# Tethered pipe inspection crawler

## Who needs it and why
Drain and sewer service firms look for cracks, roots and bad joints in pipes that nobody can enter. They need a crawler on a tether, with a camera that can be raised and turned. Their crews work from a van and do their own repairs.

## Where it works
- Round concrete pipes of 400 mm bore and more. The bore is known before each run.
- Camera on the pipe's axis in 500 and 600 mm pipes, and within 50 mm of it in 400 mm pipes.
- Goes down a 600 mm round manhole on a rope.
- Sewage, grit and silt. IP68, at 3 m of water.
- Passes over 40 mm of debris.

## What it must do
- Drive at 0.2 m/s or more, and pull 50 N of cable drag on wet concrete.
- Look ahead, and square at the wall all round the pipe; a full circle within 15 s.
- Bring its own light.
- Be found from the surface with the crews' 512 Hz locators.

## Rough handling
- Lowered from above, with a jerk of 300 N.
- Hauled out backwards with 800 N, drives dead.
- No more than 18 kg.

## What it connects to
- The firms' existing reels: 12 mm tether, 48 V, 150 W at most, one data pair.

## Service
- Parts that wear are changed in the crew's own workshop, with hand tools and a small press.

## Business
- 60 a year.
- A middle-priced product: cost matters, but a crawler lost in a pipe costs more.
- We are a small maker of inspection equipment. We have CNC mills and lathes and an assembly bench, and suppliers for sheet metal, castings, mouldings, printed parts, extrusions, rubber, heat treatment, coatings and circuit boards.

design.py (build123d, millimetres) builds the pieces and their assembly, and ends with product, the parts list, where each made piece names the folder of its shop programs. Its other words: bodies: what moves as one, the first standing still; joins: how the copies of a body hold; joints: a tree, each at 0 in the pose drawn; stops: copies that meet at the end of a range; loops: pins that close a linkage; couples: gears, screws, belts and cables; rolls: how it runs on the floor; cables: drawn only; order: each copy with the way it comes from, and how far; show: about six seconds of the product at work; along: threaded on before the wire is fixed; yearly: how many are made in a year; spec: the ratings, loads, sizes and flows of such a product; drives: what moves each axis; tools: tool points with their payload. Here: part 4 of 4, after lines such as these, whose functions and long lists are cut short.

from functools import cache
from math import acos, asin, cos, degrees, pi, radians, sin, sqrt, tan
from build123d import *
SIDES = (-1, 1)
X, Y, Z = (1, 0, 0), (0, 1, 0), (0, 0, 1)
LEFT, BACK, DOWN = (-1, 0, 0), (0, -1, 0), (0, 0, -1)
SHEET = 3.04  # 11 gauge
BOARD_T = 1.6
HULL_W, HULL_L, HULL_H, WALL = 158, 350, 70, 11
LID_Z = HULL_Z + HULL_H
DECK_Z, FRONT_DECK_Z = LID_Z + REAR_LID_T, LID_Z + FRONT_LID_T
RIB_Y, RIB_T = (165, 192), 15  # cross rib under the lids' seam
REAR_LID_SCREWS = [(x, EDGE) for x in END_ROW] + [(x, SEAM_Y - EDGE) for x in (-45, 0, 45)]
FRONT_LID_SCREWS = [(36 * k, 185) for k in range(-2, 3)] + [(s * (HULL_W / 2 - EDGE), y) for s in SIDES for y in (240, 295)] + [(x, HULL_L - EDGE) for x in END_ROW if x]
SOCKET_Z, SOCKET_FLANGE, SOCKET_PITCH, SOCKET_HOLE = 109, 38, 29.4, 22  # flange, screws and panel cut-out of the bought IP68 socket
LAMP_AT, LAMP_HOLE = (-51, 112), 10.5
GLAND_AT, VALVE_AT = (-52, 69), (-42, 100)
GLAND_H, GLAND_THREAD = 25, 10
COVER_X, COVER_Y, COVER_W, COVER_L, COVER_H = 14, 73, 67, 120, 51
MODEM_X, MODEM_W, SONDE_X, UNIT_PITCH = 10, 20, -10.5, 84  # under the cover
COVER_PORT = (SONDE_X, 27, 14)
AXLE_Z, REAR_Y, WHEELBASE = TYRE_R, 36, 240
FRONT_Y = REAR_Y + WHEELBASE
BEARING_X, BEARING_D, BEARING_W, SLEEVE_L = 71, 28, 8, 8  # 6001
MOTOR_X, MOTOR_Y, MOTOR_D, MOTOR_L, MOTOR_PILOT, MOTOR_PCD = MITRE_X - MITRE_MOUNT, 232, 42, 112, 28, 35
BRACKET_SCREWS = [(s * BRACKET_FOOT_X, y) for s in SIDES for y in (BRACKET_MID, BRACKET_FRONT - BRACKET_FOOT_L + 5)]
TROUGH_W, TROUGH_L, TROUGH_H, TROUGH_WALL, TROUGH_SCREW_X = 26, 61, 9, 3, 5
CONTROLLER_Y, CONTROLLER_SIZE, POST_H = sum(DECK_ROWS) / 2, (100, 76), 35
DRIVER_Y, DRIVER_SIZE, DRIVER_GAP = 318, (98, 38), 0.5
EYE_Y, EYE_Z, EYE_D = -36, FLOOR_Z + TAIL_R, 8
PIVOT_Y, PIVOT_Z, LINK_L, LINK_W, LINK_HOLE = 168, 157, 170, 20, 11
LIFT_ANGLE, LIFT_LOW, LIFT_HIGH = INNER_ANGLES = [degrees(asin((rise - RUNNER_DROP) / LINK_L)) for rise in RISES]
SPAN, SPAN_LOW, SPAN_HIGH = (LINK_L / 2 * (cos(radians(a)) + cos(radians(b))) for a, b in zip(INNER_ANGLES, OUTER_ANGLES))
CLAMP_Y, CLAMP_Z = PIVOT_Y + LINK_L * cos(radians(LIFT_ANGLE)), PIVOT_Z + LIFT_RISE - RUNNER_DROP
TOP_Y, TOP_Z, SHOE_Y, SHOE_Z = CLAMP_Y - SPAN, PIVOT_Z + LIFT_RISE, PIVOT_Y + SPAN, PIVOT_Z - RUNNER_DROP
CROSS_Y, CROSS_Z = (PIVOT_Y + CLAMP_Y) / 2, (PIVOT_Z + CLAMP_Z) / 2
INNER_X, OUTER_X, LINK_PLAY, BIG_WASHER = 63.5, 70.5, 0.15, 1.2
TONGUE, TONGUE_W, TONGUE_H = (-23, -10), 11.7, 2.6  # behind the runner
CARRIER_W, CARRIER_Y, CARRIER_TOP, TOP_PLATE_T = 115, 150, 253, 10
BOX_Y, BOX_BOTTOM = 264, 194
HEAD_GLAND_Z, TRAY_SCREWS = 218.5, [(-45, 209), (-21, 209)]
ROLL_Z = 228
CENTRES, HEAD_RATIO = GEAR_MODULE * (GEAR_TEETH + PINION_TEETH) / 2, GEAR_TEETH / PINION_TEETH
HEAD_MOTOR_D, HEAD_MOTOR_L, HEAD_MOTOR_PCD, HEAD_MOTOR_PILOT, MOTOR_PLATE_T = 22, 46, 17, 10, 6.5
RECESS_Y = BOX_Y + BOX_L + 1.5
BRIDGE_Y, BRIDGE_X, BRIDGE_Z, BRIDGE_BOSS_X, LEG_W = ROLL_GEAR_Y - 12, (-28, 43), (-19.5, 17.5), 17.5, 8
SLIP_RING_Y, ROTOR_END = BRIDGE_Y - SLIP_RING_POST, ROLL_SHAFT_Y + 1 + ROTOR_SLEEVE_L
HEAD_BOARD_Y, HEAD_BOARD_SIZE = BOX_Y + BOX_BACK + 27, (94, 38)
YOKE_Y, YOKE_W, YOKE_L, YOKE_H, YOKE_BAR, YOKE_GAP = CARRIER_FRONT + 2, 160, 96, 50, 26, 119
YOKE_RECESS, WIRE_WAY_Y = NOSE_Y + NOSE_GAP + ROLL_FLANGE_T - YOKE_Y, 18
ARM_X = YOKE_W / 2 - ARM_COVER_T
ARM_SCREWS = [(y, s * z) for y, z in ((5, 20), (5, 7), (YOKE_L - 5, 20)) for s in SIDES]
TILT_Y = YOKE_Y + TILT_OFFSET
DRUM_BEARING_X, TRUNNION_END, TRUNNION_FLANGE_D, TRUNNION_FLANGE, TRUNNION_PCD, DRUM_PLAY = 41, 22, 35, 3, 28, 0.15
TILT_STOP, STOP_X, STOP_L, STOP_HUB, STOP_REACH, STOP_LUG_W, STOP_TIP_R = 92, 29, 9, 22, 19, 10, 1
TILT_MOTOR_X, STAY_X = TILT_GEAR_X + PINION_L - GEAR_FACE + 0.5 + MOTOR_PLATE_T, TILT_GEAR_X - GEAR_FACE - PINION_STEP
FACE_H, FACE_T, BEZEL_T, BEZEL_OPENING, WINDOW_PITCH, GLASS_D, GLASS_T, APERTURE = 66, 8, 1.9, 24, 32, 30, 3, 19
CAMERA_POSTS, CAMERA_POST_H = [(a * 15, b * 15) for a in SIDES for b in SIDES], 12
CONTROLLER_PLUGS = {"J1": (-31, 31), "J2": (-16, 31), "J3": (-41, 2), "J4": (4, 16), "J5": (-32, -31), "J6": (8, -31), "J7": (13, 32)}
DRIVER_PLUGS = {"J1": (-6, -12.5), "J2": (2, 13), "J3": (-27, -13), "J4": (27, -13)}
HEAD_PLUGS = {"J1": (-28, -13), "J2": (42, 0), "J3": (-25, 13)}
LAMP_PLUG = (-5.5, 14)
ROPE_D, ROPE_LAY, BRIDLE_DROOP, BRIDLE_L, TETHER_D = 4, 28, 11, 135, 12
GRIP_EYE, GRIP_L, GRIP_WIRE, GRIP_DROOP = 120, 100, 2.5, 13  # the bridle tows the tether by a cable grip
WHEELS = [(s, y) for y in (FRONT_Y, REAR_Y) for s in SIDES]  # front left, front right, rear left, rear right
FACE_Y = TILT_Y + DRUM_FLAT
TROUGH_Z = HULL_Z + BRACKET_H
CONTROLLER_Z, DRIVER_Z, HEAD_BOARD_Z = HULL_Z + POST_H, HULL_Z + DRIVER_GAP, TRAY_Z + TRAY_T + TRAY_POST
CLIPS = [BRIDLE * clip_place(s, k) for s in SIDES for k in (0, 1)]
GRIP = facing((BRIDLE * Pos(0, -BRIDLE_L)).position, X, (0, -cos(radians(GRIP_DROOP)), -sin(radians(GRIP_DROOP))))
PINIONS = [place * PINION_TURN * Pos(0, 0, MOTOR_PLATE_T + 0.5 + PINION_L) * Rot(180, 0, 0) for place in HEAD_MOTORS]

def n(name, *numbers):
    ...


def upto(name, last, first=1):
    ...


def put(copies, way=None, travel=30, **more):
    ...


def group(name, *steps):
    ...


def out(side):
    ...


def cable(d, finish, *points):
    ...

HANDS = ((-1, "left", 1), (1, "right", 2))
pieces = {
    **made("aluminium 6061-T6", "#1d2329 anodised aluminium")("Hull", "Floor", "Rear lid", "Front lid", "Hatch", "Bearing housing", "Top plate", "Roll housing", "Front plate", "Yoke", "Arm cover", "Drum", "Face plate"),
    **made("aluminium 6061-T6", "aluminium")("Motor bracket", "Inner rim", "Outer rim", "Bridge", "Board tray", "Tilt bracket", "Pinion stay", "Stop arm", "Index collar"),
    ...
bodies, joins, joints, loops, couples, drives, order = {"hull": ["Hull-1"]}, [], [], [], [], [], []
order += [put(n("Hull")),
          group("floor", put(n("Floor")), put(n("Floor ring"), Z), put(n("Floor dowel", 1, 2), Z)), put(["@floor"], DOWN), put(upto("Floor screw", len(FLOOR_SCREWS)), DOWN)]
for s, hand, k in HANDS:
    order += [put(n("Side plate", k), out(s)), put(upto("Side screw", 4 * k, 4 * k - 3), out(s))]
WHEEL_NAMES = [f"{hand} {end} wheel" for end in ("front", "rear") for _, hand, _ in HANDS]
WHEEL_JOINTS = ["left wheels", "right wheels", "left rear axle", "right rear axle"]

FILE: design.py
for k, (s, y) in enumerate(WHEELS, 1):
    front, inboard = y == FRONT_Y, out(-s)
    shaft, key = (n("Front axle", k), n("Front key", k)) if front else (n("Rear axle", k - 2), n("Rear key", k - 2))
    bodies[WHEEL_NAMES[k - 1]] = (shaft + key + n("Axle bearing ring", k, k + 4) + n("Axle sleeve", k, k + 4) + upto("Rim screw", 5 * k, 5 * k - 4) + (n("Mitre gear", k) + n("Axle shim", k) if front else [])
                                  + [f"{name}-{k}" for name in ("Wheel key", "Sprocket", "Axle clip", "Inner rim", "Outer rim", "Tyre", "Inner tube", "Wheel washer", "Wheel screw")])
    joints.append({"name": WHEEL_JOINTS[k - 1], "type": "hinge", "on": "hull", "moves": WHEEL_NAMES[k - 1], "at": [s * (BEARING_X + BEARING_W), y, AXLE_Z], "axis": LEFT})
    joins += [[f"Bore clip-{k}", f"Bearing housing-{k}", "snap"], [f"Axle clip-{k}", shaft[0], "snap"]]
    joins += [pair for j in (k, k + 4) for pair in ([f"Axle seal-{j}", f"Bearing housing-{k}", "press"], [f"Axle bearing ring-{j}", shaft[0], "press"])]
    order += [group(f"axle {k}", put(shaft), put(n("Axle bearing", k) + n("Axle bearing ring", k), inboard, 70), put(n("Axle sleeve", k), inboard, 60), put(n("Axle bearing", k + 4) + n("Axle bearing ring", k + 4), inboard, 50)),
              group(f"axle unit {k}", put(n("Bearing housing", k)), put([f"@axle {k}"], inboard, 65), put(n("Bore clip", k), inboard, 45), put(n("Axle seal", k), out(s), 35), put(n("Axle seal", k + 4), out(s), 35),
                    put(n("Axle sleeve", k + 4), inboard, 45), put(n("Spigot ring", k), inboard, 45), put(key, Z, 10), put(n("Wheel key", k), Z, 10)),
              put([f"@axle unit {k}"], out(s), 55), put(upto("Housing screw", 4 * k, 4 * k - 3), out(s)),
              put(n("Sprocket", k), path=[[-s * 40, 0, 0], [0, 0, 70]]),
              *([put(n(name, k), path=[[-s * 22, 0, 0], [0, 0, 70]]) for name in ("Axle shim", "Mitre gear")] if front else []),
              put(n("Axle clip", k), path=[[-s * 10, 0, 0], [0, 0, 70]])]

# Drive motors and chains; for service the floor comes off downward with the motors on it, once the controller board and the chain guides are out
motor_steps = [put(n("Motor bracket"))]
for s, hand, k in HANDS:
    bodies[f"{hand} motor shaft"] = n("Drive shaft", k) + n("Motor key", k) + n("Mitre gear", k + 2) + n("Mitre shim", k) + n("Mitre set screw", k) + n("Gear bearing ring", k)
    joints.append({"name": f"{hand} motor", "type": "hinge", "on": "hull", "moves": f"{hand} motor shaft", "at": [s * MOTOR_X, MOTOR_Y, AXLE_Z], "axis": Y})
    couples += [{"follows": f"{hand} motor", "drive": f"{hand} wheels", "ratio": -s, "between": [f"Mitre gear-{k + 2}", f"Mitre gear-{k}"]},
                {"follows": f"{hand} rear axle", "drive": f"{hand} wheels", "between": [f"Sprocket-{k + 2}", f"Sprocket-{k}"], "belt": f"Chain-{k}"}]
    drives.append({"joint": f"{hand} wheels", "by": [f"Drive motor-{k}", f"Drive shaft-{k}"], "rated": 4, "peak": 8, "speed": 180})
    joins += [[f"Gear bearing-{k}", "Motor bracket-1", "press"], [f"Bracket dowel-{k}", "Floor-1", "press"], [f"Floor dowel-{k}", "Floor-1", "press"]]
    joins += [[f"Gear bearing ring-{k}", f"Drive shaft-{k}", "glue"]]  # retaining compound: nothing may be pressed on to a gearmotor's shaft
    motor_steps += [put(n("Gear bearing", k) + n("Gear bearing ring", k), Y), put(n("Drive motor", k) + n("Drive shaft", k), BACK, 35), put(upto("Motor screw", 4 * k, 4 * k - 3), Y),
                    put(n("Mitre shim", k), Y, 20), put(n("Motor key", k), Z, 10), put(n("Mitre gear", k + 2), Y, 20), put(n("Mitre set screw", k), Z, 15)]
order += [group("motor unit", *motor_steps), put(["@motor unit"], path=[[0, -102, 0], [0, 0, 80]]), put(n("Bracket dowel", 1, 2), Z, 80), put(upto("Bracket screw", len(BRACKET_SCREWS)), Z, 80),
          put(n("Cable trough"), Z), put(n("Trough screw", 1, 2), Z), put(n("Chain", 1), in_place="threaded"), put(n("Chain", 2), in_place="threaded"),
          put(upto("Guide rod", 4), Z, 80), put(upto("Guide nut", 4), Z), put(n("Chain guide", 1, 2), Z), put(upto("Guide lock nut", 4), Z)]

# Electrics and lids
order += [put(n("Converter"), Z, 80), put(upto("Converter screw", 4), Z, 80), put(upto("Board post", 4), Z, 80), put(n("Controller board"), Z, 50), put(upto("Controller screw", 4), Z, 50),
          put(n("Thermal pad"), Z, 80), put(upto("Driver washer", 4), Z, 80), put(n("Driver board"), Z, 80), put(upto("Driver screw", 4), Z, 80),
          put(n("Socket ring"), BACK), put(n("Socket"), BACK), put(upto("Socket screw", 4), BACK),
          put(n("Lamp ring"), BACK), put(n("Rear lamp") + n("Rear lens"), BACK), put(n("Lamp nut"), Y, 12),
          put(n("Rear lid ring"), Z), put(n("Front lid ring"), Z),
          group("rear lid", put(n("Rear lid")), put(n("Grommet"), Z), put(n("Gland"), Z), put(n("Test valve"), Z), put(n("Cover gasket"), Z), put(n("Modem"), Z), put(n("Sonde"), Z), put(upto("Unit screw", 4), Z, 45),
                group("cover", put(n("Cover")), put(upto("Cover insert", 6), DOWN)), put(["@cover"], Z, 50), put(upto("Cover screw", 6), DOWN), put(n("Bleed washer"), Z), put(n("Bleed screw"), Z)),
          put(["@rear lid"], Z, 45), put(n("Front lid"), Z, 45), put(upto("Lid screw", len(REAR_LID_SCREWS + FRONT_LID_SCREWS)), Z, 60),
          put(n("Hatch gasket"), Z), put(n("Hatch"), Z), put(upto("Hatch screw", 4), Z), put(n("Buffer"), Z), put(n("Buffer screw"), Z)]
joins += [["Thermal pad-1", "Floor-1", "glue"]]  # by its own tacky face
joins += [[insert, "Cover-1", "press"] for insert in upto("Cover insert", 6)]  # set with heat

# Camera head
bodies["carrier"] = (n("Top plate") + n("Cheek", 1, 2) + upto("Cheek screw", 14) + n("Top spacer", 1, 2) + n("Top screw", 1, 2) + n("Pivot washer", 3, 4) + n("Pivot nut", 1, 2) + n("Gland", 2)
                     + upto("Head board screw", 4) + upto("Front plate screw", 4) + n("Buffer", 2) + n("Buffer screw", 2)
                     + [f"{name}-{k}" for name in ("Tray washer", "Tray screw", "Tray foot screw", "Roll bearing", "Roll seal", "Bridge dowel", "Bridge screw", "Slip ring post", "Slip ring screw", "Head motor screw") for k in (1, 2)]
                     + [f"{name}-1" for name in ("Eye bolt", "Roll housing", "Housing ring", "Board tray", "Head board", "Front plate", "Pinion bearing", "Bridge", "Slip ring", "Head motor")])
bodies["yoke"] = (n("Yoke") + upto("Yoke screw", 4) + upto("Trunnion screw", 8) + upto("Arm screw", 2 * len(ARM_SCREWS))
                  + [f"{name}-{k}" for name in ("Roll bearing ring", "Head bearing ring", "Head gear", "Tolerance ring", "Gear clip", "Trunnion", "Trunnion ring", "Arm ring", "Arm cover") for k in (1, 2)]
                  + [f"{name}-1" for name in ("Yoke ring", "Roll shaft", "Roll clip", "Roll shim", "Gear sleeve", "Index collar", "Index magnet", "Index set screw", "Slip ring rotor", "Rotor sleeve", "Stop arm", "Stop screw")])
bodies["drum"] = (n("Drum") + n("Head bearing", 1, 2) + upto("Drum seal", 4) + n("Tilt bracket") + n("Pinion stay") + n("Pinion bearing", 2) + upto("Tilt bracket screw", 4)
                  + n("Head motor", 2) + n("Head motor screw", 3, 4) + n("Face ring") + n("Face plate")
                  + upto("Window ring", 3) + upto("Window", 3) + n("Bezel") + upto("Bezel screw", 4) + upto("Face screw", 6) + upto("Camera post", 4) + n("Camera") + upto("Camera screw", 4)
                  + n("Lamp board", 1, 2) + upto("Lamp board screw", 4))
for k, name in ((1, "camera roll"), (2, "camera tilt")):
    bodies[f"{name} pinion"] = n("Head motor shaft", k) + n("Pinion", k) + n("Gear set screw", k) + n("Pinion bearing ring", k)
    drives.append({"joint": name, "by": [f"Head motor-{k}", f"Head motor shaft-{k}"], "rated": 0.6, "peak": 2, "speed": 30})
    couples.append({"follows": f"{name} motor", "drive": name, "ratio": HEAD_RATIO * (-1) ** k, "between": [f"Pinion-{k}", f"Head gear-{k}"]})
joins += [["Roll bearing-1", "Front plate-1", "press"], ["Roll bearing-2", "Bridge-1", "press"], ["Roll clip-1", "Roll shaft-1", "snap"], ["Index magnet-1", "Index collar-1", "glue"],
          ["Pinion bearing-1", "Front plate-1", "press"], ["Pinion bearing-2", "Pinion stay-1", "press"], *[[seal, "Drum-1", "press"] for seal in upto("Drum seal", 4)]]
# The soft sleeve turns the slip ring's rotor and takes up its run-out; the slit is the air way between the hull's test valve and the yoke and drum
joins += [["Rotor sleeve-1", "Roll shaft-1", "press"], ["Rotor sleeve-1", "Slip ring rotor-1", "press"]]
for k, shaft in ((1, "Roll shaft-1"), (2, "Trunnion-1")):
    joins += [[f"Bridge dowel-{k}", "Front plate-1", "press"], [f"Head bearing-{k}", "Drum-1", "press"], [f"Roll seal-{k}", "Front plate-1", "press"], [f"Gear clip-{k}", "Trunnion-1", "snap"],
              [f"Tolerance ring-{k}", shaft, "snap"], [f"Tolerance ring-{k}", f"Head gear-{k}", "press"]]
ROLL_SET, TILT_SET = [tuple((place * Pos(1, 0, 0)).position - place.position) for place in PINIONS]
head_steps = [
    put(n("Front plate")), put(n("Roll bearing", 1) + n("Roll bearing ring", 1), Y), put(n("Pinion bearing", 1) + n("Pinion bearing ring", 1), BACK),
    put(n("Roll seal", 1), Y), put(n("Roll seal", 2), Y), put(n("Bridge dowel", 1, 2), BACK), put(n("Roll shaft"), Y, 55),
    put(n("Tolerance ring", 1), BACK, 35), put(n("Head gear", 1), BACK, 35), put(n("Gear sleeve"), BACK),
    group("roll drive", put(n("Bridge")), put(n("Roll bearing", 2) + n("Roll bearing ring", 2), BACK), put(n("Head motor", 1) + n("Head motor shaft", 1), BACK), put(n("Head motor screw", 1, 2), Y),
          put(n("Pinion", 1), Y), put(n("Gear set screw", 1), ROLL_SET, 15)),
    put(["@roll drive"], BACK), put(n("Bridge screw", 1, 2), BACK, 60), put(n("Roll shim"), BACK, 50), put(n("Roll clip"), BACK, 50),
    group("index", put(n("Index collar")), put(n("Index magnet"), DOWN)), put(["@index"], BACK, 50), put(n("Index set screw"), Z), put(n("Slip ring post", 1, 2), BACK, 60),
    group("slip ring", put(n("Slip ring") + n("Slip ring rotor")), put(n("Rotor sleeve"), Y)), put(["@slip ring"], BACK, 50), put(n("Slip ring screw", 1, 2), BACK, 40),
    group("board tray", put(n("Board tray")), put(n("Head board"), Z), put(upto("Head board screw", 4), Z)), put(["@board tray"], DOWN), put(n("Tray foot screw", 1, 2), DOWN),
    group("roll housing", put(n("Roll housing")), put(n("Gland", 2), BACK), put(n("Housing ring"), Y)),
    put(["@roll housing"], BACK, 70), put(upto("Front plate screw", 4), Y), put(n("Tray washer", 1, 2), BACK), put(n("Tray screw", 1, 2), BACK), put(n("Buffer", 2), DOWN), put(n("Buffer screw", 2), DOWN),
    put(n("Yoke ring"), Y), put(n("Yoke"), Y), put(upto("Yoke screw", 4), Y),
    group("tilt drive", put(n("Tilt bracket")), put(n("Head motor", 2) + n("Head motor shaft", 2), X), put(n("Head motor screw", 3, 4), LEFT), put(n("Pinion", 2), LEFT), put(n("Gear set screw", 2), TILT_SET, 10),
          group("stay", put(n("Pinion stay")), put(n("Pinion bearing", 2) + n("Pinion bearing ring", 2), X)), put(["@stay"], LEFT)),
    group("drum", put(n("Drum")), *[put(copies, out(s)) for s, _, k in HANDS for copies in (n("Head bearing", k) + n("Head bearing ring", k), n("Drum seal", k), n("Drum seal", k + 2))],
          put(["@tilt drive"], Y, 70), put(upto("Tilt bracket screw", 4), Y, 60)),
    put(["@drum"], Y, 80),
    *[step for s, _, k in HANDS for step in (group(f"trunnion {k}", put(n("Trunnion", k)), put(n("Trunnion ring", k), out(-s), 50)), put([f"@trunnion {k}"], out(s), 60), put(upto("Trunnion screw", 4 * k, 4 * k - 3), out(s)))],
    *[put([copy], path=[[way, 0, 0], [0, 50, 0]]) for copy, way in (("Gear clip-1", 14), ("Tolerance ring-2", 11.5), ("Head gear-2", 11.5), ("Gear clip-2", 5), ("Stop arm-1", -18))], put(n("Stop screw"), Y),
    group("face", put(n("Face plate")), put(upto("Window ring", 3), Y), put(upto("Window", 3), Y), put(n("Bezel"), Y), put(upto("Bezel screw", 4), Y), put(n("Lamp board", 1, 2), BACK), put(upto("Lamp board screw", 4), BACK),
          put(upto("Camera post", 4), BACK), put(n("Camera"), BACK), put(upto("Camera screw", 4), BACK)),
    put(n("Face ring"), Y), put(["@face"], Y), put(upto("Face screw", 6), Y),
    *[step for s, _, k in HANDS for step in (put(n("Arm ring", k), out(s)), put(n("Arm cover", k), out(s)), put(upto("Arm screw", 6 * k, 6 * k - 5), out(s)))]]

# Scissor lift
lift_steps, pivot_steps = [], []
for s, hand, k in HANDS:
    inner, outer, inboard = f"{hand} inner link", f"{hand} outer link", out(-s)
    bodies[inner] = n("Link", k) + n("Cross spacer", k) + n("Cross screw", k) + n("Pivot washer", k) + n("Sleeve nut", k + 2) + n("Clamp spacer", k)
    bodies[outer] = n("Link", k + 2) + n("Slide shoe", k) + n("Shoe spacer", k) + n("Pivot washer", k + 6) + n("Shoe screw", k)
    bodies[f"{hand} clamp"] = n("Clamp nut", k) + n("Runner ring", k) + n("Pivot washer", k + 4) + n("Clamp washer", k, k + 2) + n("Clamp screw", k)
    bodies[f"{hand} upper runner"], bodies[f"{hand} lower runner"] = n("Runner", k), n("Shoe roller", k)
    joins += [[f"Clamp spacer-{k}", f"Link-{k}", "press"]]
    joins += [[f"Runner ring-{k}", f"Clamp nut-{k}", "glue"]]  # retaining compound
    head_steps += [group(f"{hand} clamp", put(n("Clamp nut", k)), put(n("Runner", k) + n("Runner ring", k), out(s))),
                   group(f"{hand} cheek", put(n("Cheek", k)), put([f"@{hand} clamp"], inboard)), put([f"@{hand} cheek"], out(s)), put(upto("Cheek screw", 7 * k, 7 * k - 3), out(s))]
    lift_steps += [group(inner, put(n("Link", k)), put(n("Clamp spacer", k), inboard)), put([f"@{inner}"], out(s)),
                   put(n("Pivot washer", k + 4), out(s)), put(n("Clamp washer", k), out(s)), put(n("Clamp washer", k + 2), out(s)), put(n("Clamp screw", k), out(s)),
                   put(n("Cross spacer", k), out(s)), put(n("Top spacer", k), out(s)), put(n("Link", k + 2), out(s)), put(n("Sleeve nut", k + 2), inboard, 15),
                   put(n("Pivot washer", k, k + 2), out(s)), put(n("Cross screw", k) + n("Top screw", k), out(s)), put(n("Pivot nut", k), inboard, 15),
                   put(n("Base spacer", k) + n("Shoe spacer", k), out(s))]
    pivot_steps += [put(n("Sleeve nut", k) + n("Pivot washer", k + 6), path=[[-s * 24, 0, 0], [0, 0, 12]]), put(n("Base washer", k), out(s)), put(n("Base screw", k), out(s), 35),
                    group(f"{hand} shoe", put(n("Slide shoe", k)), put(n("Shoe roller", k), inboard)), put([f"@{hand} shoe"], out(s)), put(n("Shoe screw", k), inboard, 20)]
head_steps += [put(n("Top plate"), Z), *[put(upto("Cheek screw", 7 * k - 4, 7 * k - 6), out(s)) for s, _, k in HANDS], put(n("Eye bolt"), Z)]
order += [group("lift", *head_steps, *lift_steps), put(["@lift"], Z, 60), *pivot_steps]
# The height is set before the run: one hand holds the eye, the other turns both clamp screws from outside the scissor, to 4 N m on anti-seize paste (5 kN).
# Each clamp then holds about 1000 N, against 650 N when the crawler is jerked by its eye with the lift down; its conical washers let go gradually, over one turn.
for s, hand, k in HANDS[::-1]:
    inner, outer = f"{hand} inner link", f"{hand} outer link"
    base = {"name": "lift", "range": [LIFT_LOW - LIFT_ANGLE, LIFT_HIGH - LIFT_ANGLE], "holds_by": ["Clamp nut-2", "Cheek-2"]} if s > 0 else {"name": "left base pivot"}
    joints += [{**base, "type": "hinge", "on": "hull", "moves": inner, "at": [s * (INNER_X + SHEET / 2), PIVOT_Y, PIVOT_Z], "axis": X},
               {"name": f"{hand} cross pivot", "type": "hinge", "on": inner, "moves": outer, "at": [s * (OUTER_X + SHEET / 2), CROSS_Y, CROSS_Z], "axis": X}]
    top = {"at": [s * (OUTER_X + SHEET / 2), TOP_Y, TOP_Z], "axis": X}
    if s > 0:
        joints.append({"name": "carrier pivot", "type": "hinge", "on": outer, "moves": "carrier", **top})
    else:
        loops.append({"between": [outer, "carrier"], **top})
    joints.append({"name": f"{hand} clamp slide", "type": "slide", "on": "carrier", "moves": f"{hand} clamp", "at": [s * (CARRIER_W + SHEET) / 2, CLAMP_Y + sum(TONGUE) / 2, CLAMP_Z], "axis": Y,
                   "range": [SPAN_HIGH - SPAN, SPAN_LOW - SPAN]})
    loops.append({"between": [inner, f"{hand} clamp"], "at": [s * (INNER_X + SHEET / 2), CLAMP_Y, CLAMP_Z], "axis": X})
    for runner, pin, track, x, y, z in ((f"{hand} upper runner", f"{hand} clamp", "carrier", CARRIER_W, CLAMP_Y, CLAMP_Z), (f"{hand} lower runner", outer, "hull", HULL_W, SHOE_Y, SHOE_Z)):
        middle = {"at": [s * (x + SHEET) / 2, y, z], "axis": X}
        joints.append({"name": runner, "type": "hinge", "on": pin, "moves": runner, **middle})
        loops.append({"between": [track, runner], "type": "slot", "along": Y, **middle})

# After a start, or when a head gear has slipped, the roll finds upright at its index magnet and the tilt finds its zero at a stop, driven gently; both are then counted
joints += [{"name": "camera roll", "type": "hinge", "on": "carrier", "moves": "yoke", "at": [0, RECESS_Y, ROLL_Z], "axis": Y},
           {"name": "camera roll motor", "type": "hinge", "on": "carrier", "moves": "camera roll pinion", "at": [CENTRES, BRIDGE_Y, ROLL_Z], "axis": Y},
           {"name": "camera tilt", "type": "hinge", "on": "yoke", "moves": "drum", "at": [0, TILT_Y, ROLL_Z], "axis": X, "range": [-TILT_STOP, TILT_STOP]},
           {"name": "camera tilt motor", "type": "hinge", "on": "drum", "moves": "camera tilt pinion", "at": [TILT_MOTOR_X, TILT_Y - CENTRES, ROLL_Z], "axis": X}]

# Wheels, bridle and tether
for k, (s, y) in enumerate(WHEELS, 1):
    order += [group(f"wheel {k}", put(n("Inner rim", k)), put(n("Tyre", k) + n("Inner tube", k), out(s), 50), put(n("Outer rim", k), out(s), 40), put(upto("Rim screw", 5 * k, 5 * k - 4), out(s))),
              put([f"@wheel {k}"], out(s), 50), put(n("Wheel washer", k), out(s)), put(n("Wheel screw", k), out(s))]
    joins += [[f"Tyre-{k}", f"Inner rim-{k}", "press"]]  # the bead is tight on the rim, but it is the tube's air that clamps it
order += [put(n("Bridle"), in_place="threaded")]
joins += [["Bridle-1", f"Side plate-{k}", "linked"] for k in (1, 2)]
for k, place in enumerate(CLIPS, 1):
    legs = (place * Pos(0, 0, 1)).position - place.position
    order += [put(n("Clip bolt", k), tuple(-legs), 22), put(n("Clip saddle", k), tuple(legs), 20), put(n("Clip nut", 2 * k - 1, 2 * k), tuple(legs), 15)]
    joins += [[f"Clip bolt-{k}", "Bridle-1", "clamp"]]
for k, place in enumerate(CLIPS[1::2], 1):
    order += [put(n("Rope sleeve", k), tuple((place * Pos(1, 0, 0)).position - place.position), 20)]
    joins += [[f"Rope sleeve-{k}", "Bridle-1", "press"]]  # shrunk on with hot air
order += [put(n("Plug"), BACK, 15), put(n("Cable grip"), in_place="threaded")]
joins += [["Cable grip-1", "Bridle-1", "linked"]]

# Supply rails
#   48 V 3.2 A   console (its latching stop button cuts this rail) - tether - socket - converter, which lies on the floor in heat paste
#   24 V 8.3 A   converter, which limits the current - controller board J1 - driver board (J2, 4.3 A at most); with the two branches below, 5.5 A at most
#   24 V 0.9 A   fuse F1, 1.5 A - J3 - hose - head board
#   24 V 0.3 A   fuse F2, 1 A - controller board U1
#   12 V 1 A     controller board U1 - modem, sonde (J4) and rear lamp (J5, switched by Q1)
#   12 V 2 A     head board U1 - head motors, camera and both lamp boards (1 A, dimmed by Q1)
#   3.3 V 0.1 A  U2 on the controller and head boards: processors, RS-485, tilt, pressure and index sensors, encoders
# Drives and sensors
#   left and right drive motors, 1.7 A rated, limited to 2.1 A (8 N m), with their encoders: driver board U1, U2 - J3, J4 - motor cables
#     in reverse the controller holds each to 4 N m (the crawler's weight resists 10 N m about its front axle), and stops them if its tilt sensor shows the tail rising
#     when the crawler is hauled out, the motors feed the 24 V rail; the controller reads it (R8, R9) and brakes both bridges above 27 V
#   roll motor, limited to 0.25 A (2 N m), with its encoder: head board U4 - J2 - roll motor cable; its index is the Hall switch U7 on that board
#   tilt motor, limited to 0.25 A (2 N m), with its encoder, camera and lamps: head board U5, Q1 - J3 - slip ring - yoke - right trunnion
#   data and video: socket - controller board J6 - modem; RS-485 and video from the head come through the hose, and a TVS array guards the RS-485 pair at each end
# Hull, hose, roll housing, yoke and drum are one air space, at the outside's pressure. It is tested by drawing 0.4 bar of vacuum at the valve, which loads the seals as water does


def on_controller(plug, up=0):
    return CONTROLLER_PLUGS[plug][0], CONTROLLER_Y + CONTROLLER_PLUGS[plug][1], CONTROLLER_Z + 8 + up


def on_driver(plug, up=0):
    return DRIVER_PLUGS[plug][0], DRIVER_Y + DRIVER_PLUGS[plug][1], DRIVER_Z + 8 + up


def on_head_board(plug, up=0):
    return HEAD_PLUGS[plug][0], HEAD_BOARD_Y + HEAD_PLUGS[plug][1], HEAD_BOARD_Z + 5 + up


def lead(body, d, finish, *points):
    return cable(d, finish, *[(body, *point) for point in points])


def to_driver(d, finish, start, lane, plug):
    """Up from start, forward under the cross rib and along a lane of the trough, and down on to the driver board."""
    (x0, y0, z0), (_, y1, _), x, z, bend = start, on_driver(plug), 4.2 * lane, TROUGH_Z + TROUGH_WALL + 2.1, 12.5
    return lead("hull", d, finish, (start, Z), ((x0, y0 + bend, z0 + bend), Y), ((x, RIB_Y[0] + 10, z), Y), ((x, y1 - bend, z), Y), ((x, y1, z - bend), DOWN), (on_driver(plug), DOWN))


def through_yoke(finish, up, *points):
    """From the slip ring through the roll shaft, the yoke's right arm and its trunnion into the drum."""
    z, way_y, arm, bend = ROLL_Z + up, YOKE_Y + WIRE_WAY_Y, ARM_X - 2, 7
    way = [((0, ROTOR_END, z), Y), ((0, way_y - bend, z), Y), ((bend, way_y, z), X), ((arm - bend, way_y, z), X), ((arm, way_y + bend, z), Y), ((arm, TILT_Y - bend, z), Y), ((arm - bend, TILT_Y, z), LEFT)]
    return cable(1.8, finish, *[("yoke", *point) for point in way], ("drum", (TRUNNION_END, TILT_Y, z), LEFT), *[("drum", *point) for point in points])


LAMP_PLUG_Y, LAMP_PLUG_Z = FACE_Y - BOARD_T - 3, ROLL_Z - LAMP_PLUG[1]
LEFT_PLUG_X, RIGHT_PLUG_X = (s * WINDOW_PITCH + LAMP_PLUG[0] for s in SIDES)
PORT_X = COVER_X + COVER_PORT[0]
GRIP_WAY = (GRIP * Pos(1, 0, 0)).position - GRIP.position
cables = [
    lead("hull", TETHER_D, "black rubber", ((0, -60, SOCKET_Z), BACK), ((0, -76, SOCKET_Z), BACK), ((-5, -104, 103), (-0.25, -0.9, -0.35)), ((-17, -140, 85), (-0.5, -0.8, -0.25)), ((-45, -200, 74), (0, -0.95, -0.3)),
         *[(GRIP.position + GRIP_WAY * along, GRIP_WAY) for along in (GRIP_EYE, GRIP_EYE + GRIP_L + 15)]),
    # hose, 246 long between its glands for the lift's whole rise, with the head's cable in it. That cable and those through the grommet are threaded with bare crimped contacts, and get their plug housings afterwards.
    # The head's cable is 100 longer than drawn, so that the roll housing can be drawn back from its board to unplug it
    cable(8, "#0b8fe0 plastic", ("hull", (*GLAND_AT, DECK_Z + GLAND_H - 8), Z), ("hull", (*GLAND_AT, DECK_Z + GLAND_H), Z), ("hull", (-36, 71, 204), (0.55, 0.35, 0.75)), ("hull", (1, 99, 235), (0.6, 0.8, 0.2)),
          ("carrier", (17, 160, 233), (0, 1, -0.15)), ("carrier", (0, BOX_Y - GLAND_H, HEAD_GLAND_Z), Y), ("carrier", (0, BOX_Y - GLAND_H + 8, HEAD_GLAND_Z), Y)),
    lead("hull", 3, "grey rubber", (on_controller("J3"), Z), ((*GLAND_AT, LID_Z - 1), Z), ((*GLAND_AT, DECK_Z + GLAND_H - 8), Z)),
    lead("carrier", 3, "grey rubber", ((0, BOX_Y - GLAND_H + 8, HEAD_GLAND_Z), Y), ((0, BOX_Y + GLAND_THREAD, HEAD_GLAND_Z), Y), ((-12, 282.5, 222), (-1, 0.1, 0.3)), ((-18, 283.5, 223), LEFT), (on_head_board("J1"), DOWN)),
    # socket to converter and controller
    lead("hull", 3, "red rubber", ((-4, 17, 105), Y), ((-4, 27, 95), DOWN), ((-4, 27, 85), DOWN), ((-4, 37, 75), Y), ((-4, 40, 75), Y)),
    lead("hull", 2, "yellow rubber", ((5, 18, 114), Y), ((8, 27, 115), Y), (on_controller("J6", 2), DOWN), (on_controller("J6"), DOWN)),
    lead("hull", 3, "red rubber", ((-31, 94, 75), Y), ((-31, 107, 75), Y), ((-31, 117, 85), Z), ((-31, 117, 107), Z), ((-31, 107.5, 116.5), BACK), (on_controller("J1", 3), DOWN), (on_controller("J1"), DOWN)),
    # controller to rear lamp, modem and sonde
    lead("hull", 2, "black rubber", ((LAMP_AT[0], 20, LAMP_AT[1]), Y), ((-43, 33, 114), (1, 0.5, 0)), (on_controller("J5", 2), DOWN), (on_controller("J5"), DOWN)),
    lead("hull", 3, "grey rubber", (on_controller("J4"), Z), ((PORT_X + 1, 99, LID_Z + 1), Z), ((PORT_X + 1, 99, 155), Z), ((COVER_X + MODEM_X - MODEM_W / 2, 99, 167), X)),
    lead("hull", 2, "black rubber", (Vector(on_controller("J4")) - Vector(5, 0, 0), Z), ((PORT_X - 2.5, 100, LID_Z + 1), Z), ((PORT_X - 2.5, 100, 146), Z), ((PORT_X - 1, 91, 155), BACK), ((PORT_X, 80, 155), BACK)),
    # driver board and drive motors
    to_driver(4, "red rubber", on_controller("J2"), -0.5, "J1"),
    to_driver(3.5, "grey rubber", on_controller("J7"), 0.5, "J2"),
    *[to_driver(3.5, "black rubber", (s * MOTOR_X, MOTOR_Y - MOTOR_L + 5, AXLE_Z + 17), 1.5 * s, plug) for s, plug in zip(SIDES, ("J3", "J4"))],
    # head board to roll motor and slip ring
    lead("carrier", 2, "black rubber", ((CENTRES + 10, 274, ROLL_Z), X), ((42, 281, ROLL_Z), Y), ((42, 290, ROLL_Z), Y), (on_head_board("J2", 7), DOWN), (on_head_board("J2"), DOWN)),
    lead("carrier", 3, "grey rubber", ((0, SLIP_RING_Y - 22, ROLL_Z + 3), BACK), ((-12, 276, 234), LEFT), ((-25, HEAD_BOARD_Y, 236), Y), (on_head_board("J3", 10), DOWN), (on_head_board("J3"), DOWN)),
    # slip ring to tilt motor, camera and lamps
    through_yoke("black rubber", 2, ((15, TILT_Y - 5.5, ROLL_Z + 6), (0, -0.8, 0.6)), ((21, TILT_Y - 12, ROLL_Z + 10), (1, -0.15, 0)), ((TILT_MOTOR_X + HEAD_MOTOR_L - 2.5, TILT_Y - CENTRES + 7, ROLL_Z + 7), (0.4, -0.7, -0.6))),
    through_yoke("yellow rubber", 0, ((10, TILT_Y, ROLL_Z), LEFT), ((2, FACE_Y - CAMERA_POST_H - BOARD_T - 4, ROLL_Z), Y)),
    through_yoke("red rubber", -2, ((14, TILT_Y, ROLL_Z - 8), DOWN), ((20, TILT_Y + 2, LAMP_PLUG_Z), (1, 0.4, 0)), ((RIGHT_PLUG_X, TILT_Y + 12, LAMP_PLUG_Z + 1), Y), ((RIGHT_PLUG_X, LAMP_PLUG_Y, LAMP_PLUG_Z + 1), Y)),
    lead("drum", 1.8, "red rubber", ((RIGHT_PLUG_X, LAMP_PLUG_Y, LAMP_PLUG_Z - 1), BACK), ((20, TILT_Y + 7, ROLL_Z - 23), LEFT), ((-30, TILT_Y + 7, ROLL_Z - 23), LEFT), ((LEFT_PLUG_X, LAMP_PLUG_Y, LAMP_PLUG_Z), Y)),
]

product = {
    "name": "Pipe inspection crawler",
    "yearly": 60,
    "pieces": pieces,
    "bodies": bodies,
    "joins": joins,
    "joints": joints,
    "loops": loops,
    "couples": couples,
    "drives": drives,
    "stops": [{"joint": "lift", "at": LIFT_LOW - LIFT_ANGLE, "between": ["Buffer-2", "Buffer-1"]}, {"joint": "lift", "at": LIFT_HIGH - LIFT_ANGLE, "between": ["Clamp nut-2", "Cheek-2"]},
              *[{"joint": "camera tilt", "at": s * TILT_STOP, "between": ["Stop arm-1", "Drum-1"]} for s in SIDES]],
    "rolls": {"along": Y, "wheels": [[joint, f"Tyre-{k}"] for k, joint in enumerate(WHEEL_JOINTS, 1)]},
    "tools": [{"on": "Face plate-1", "at": [0, FACE_Y + FACE_T, ROLL_Z], "payload_kg": 0.15}],
    "cables": cables,
    "order": order,
    "show": [{"move": {"lift": 30}, "seconds": 1.2}, {"light": True, "seconds": 0.4}, {"move": {"roll": 300}, "seconds": 1.6}, {"move": {"camera tilt": 70}, "seconds": 1},
             {"move": {"camera roll": 360}, "seconds": 2}, {"move": {"camera tilt": -30}, "seconds": 1}],
    "spec": {"grams": 14000, "volts": 48, "watts": 150, "ip": 68,
             "loads": [{"on": "Eye bolt-1", "newtons": 300, "way": Z},  # lowered on a rope, with a jerk
                       *[{"on": f"Side plate-{k}", "newtons": 400, "way": BACK, "at": [s * (HULL_W + SHEET) / 2, EYE_Y, EYE_Z]} for s, _, k in HANDS]]},  # hauled out by the bridle
}
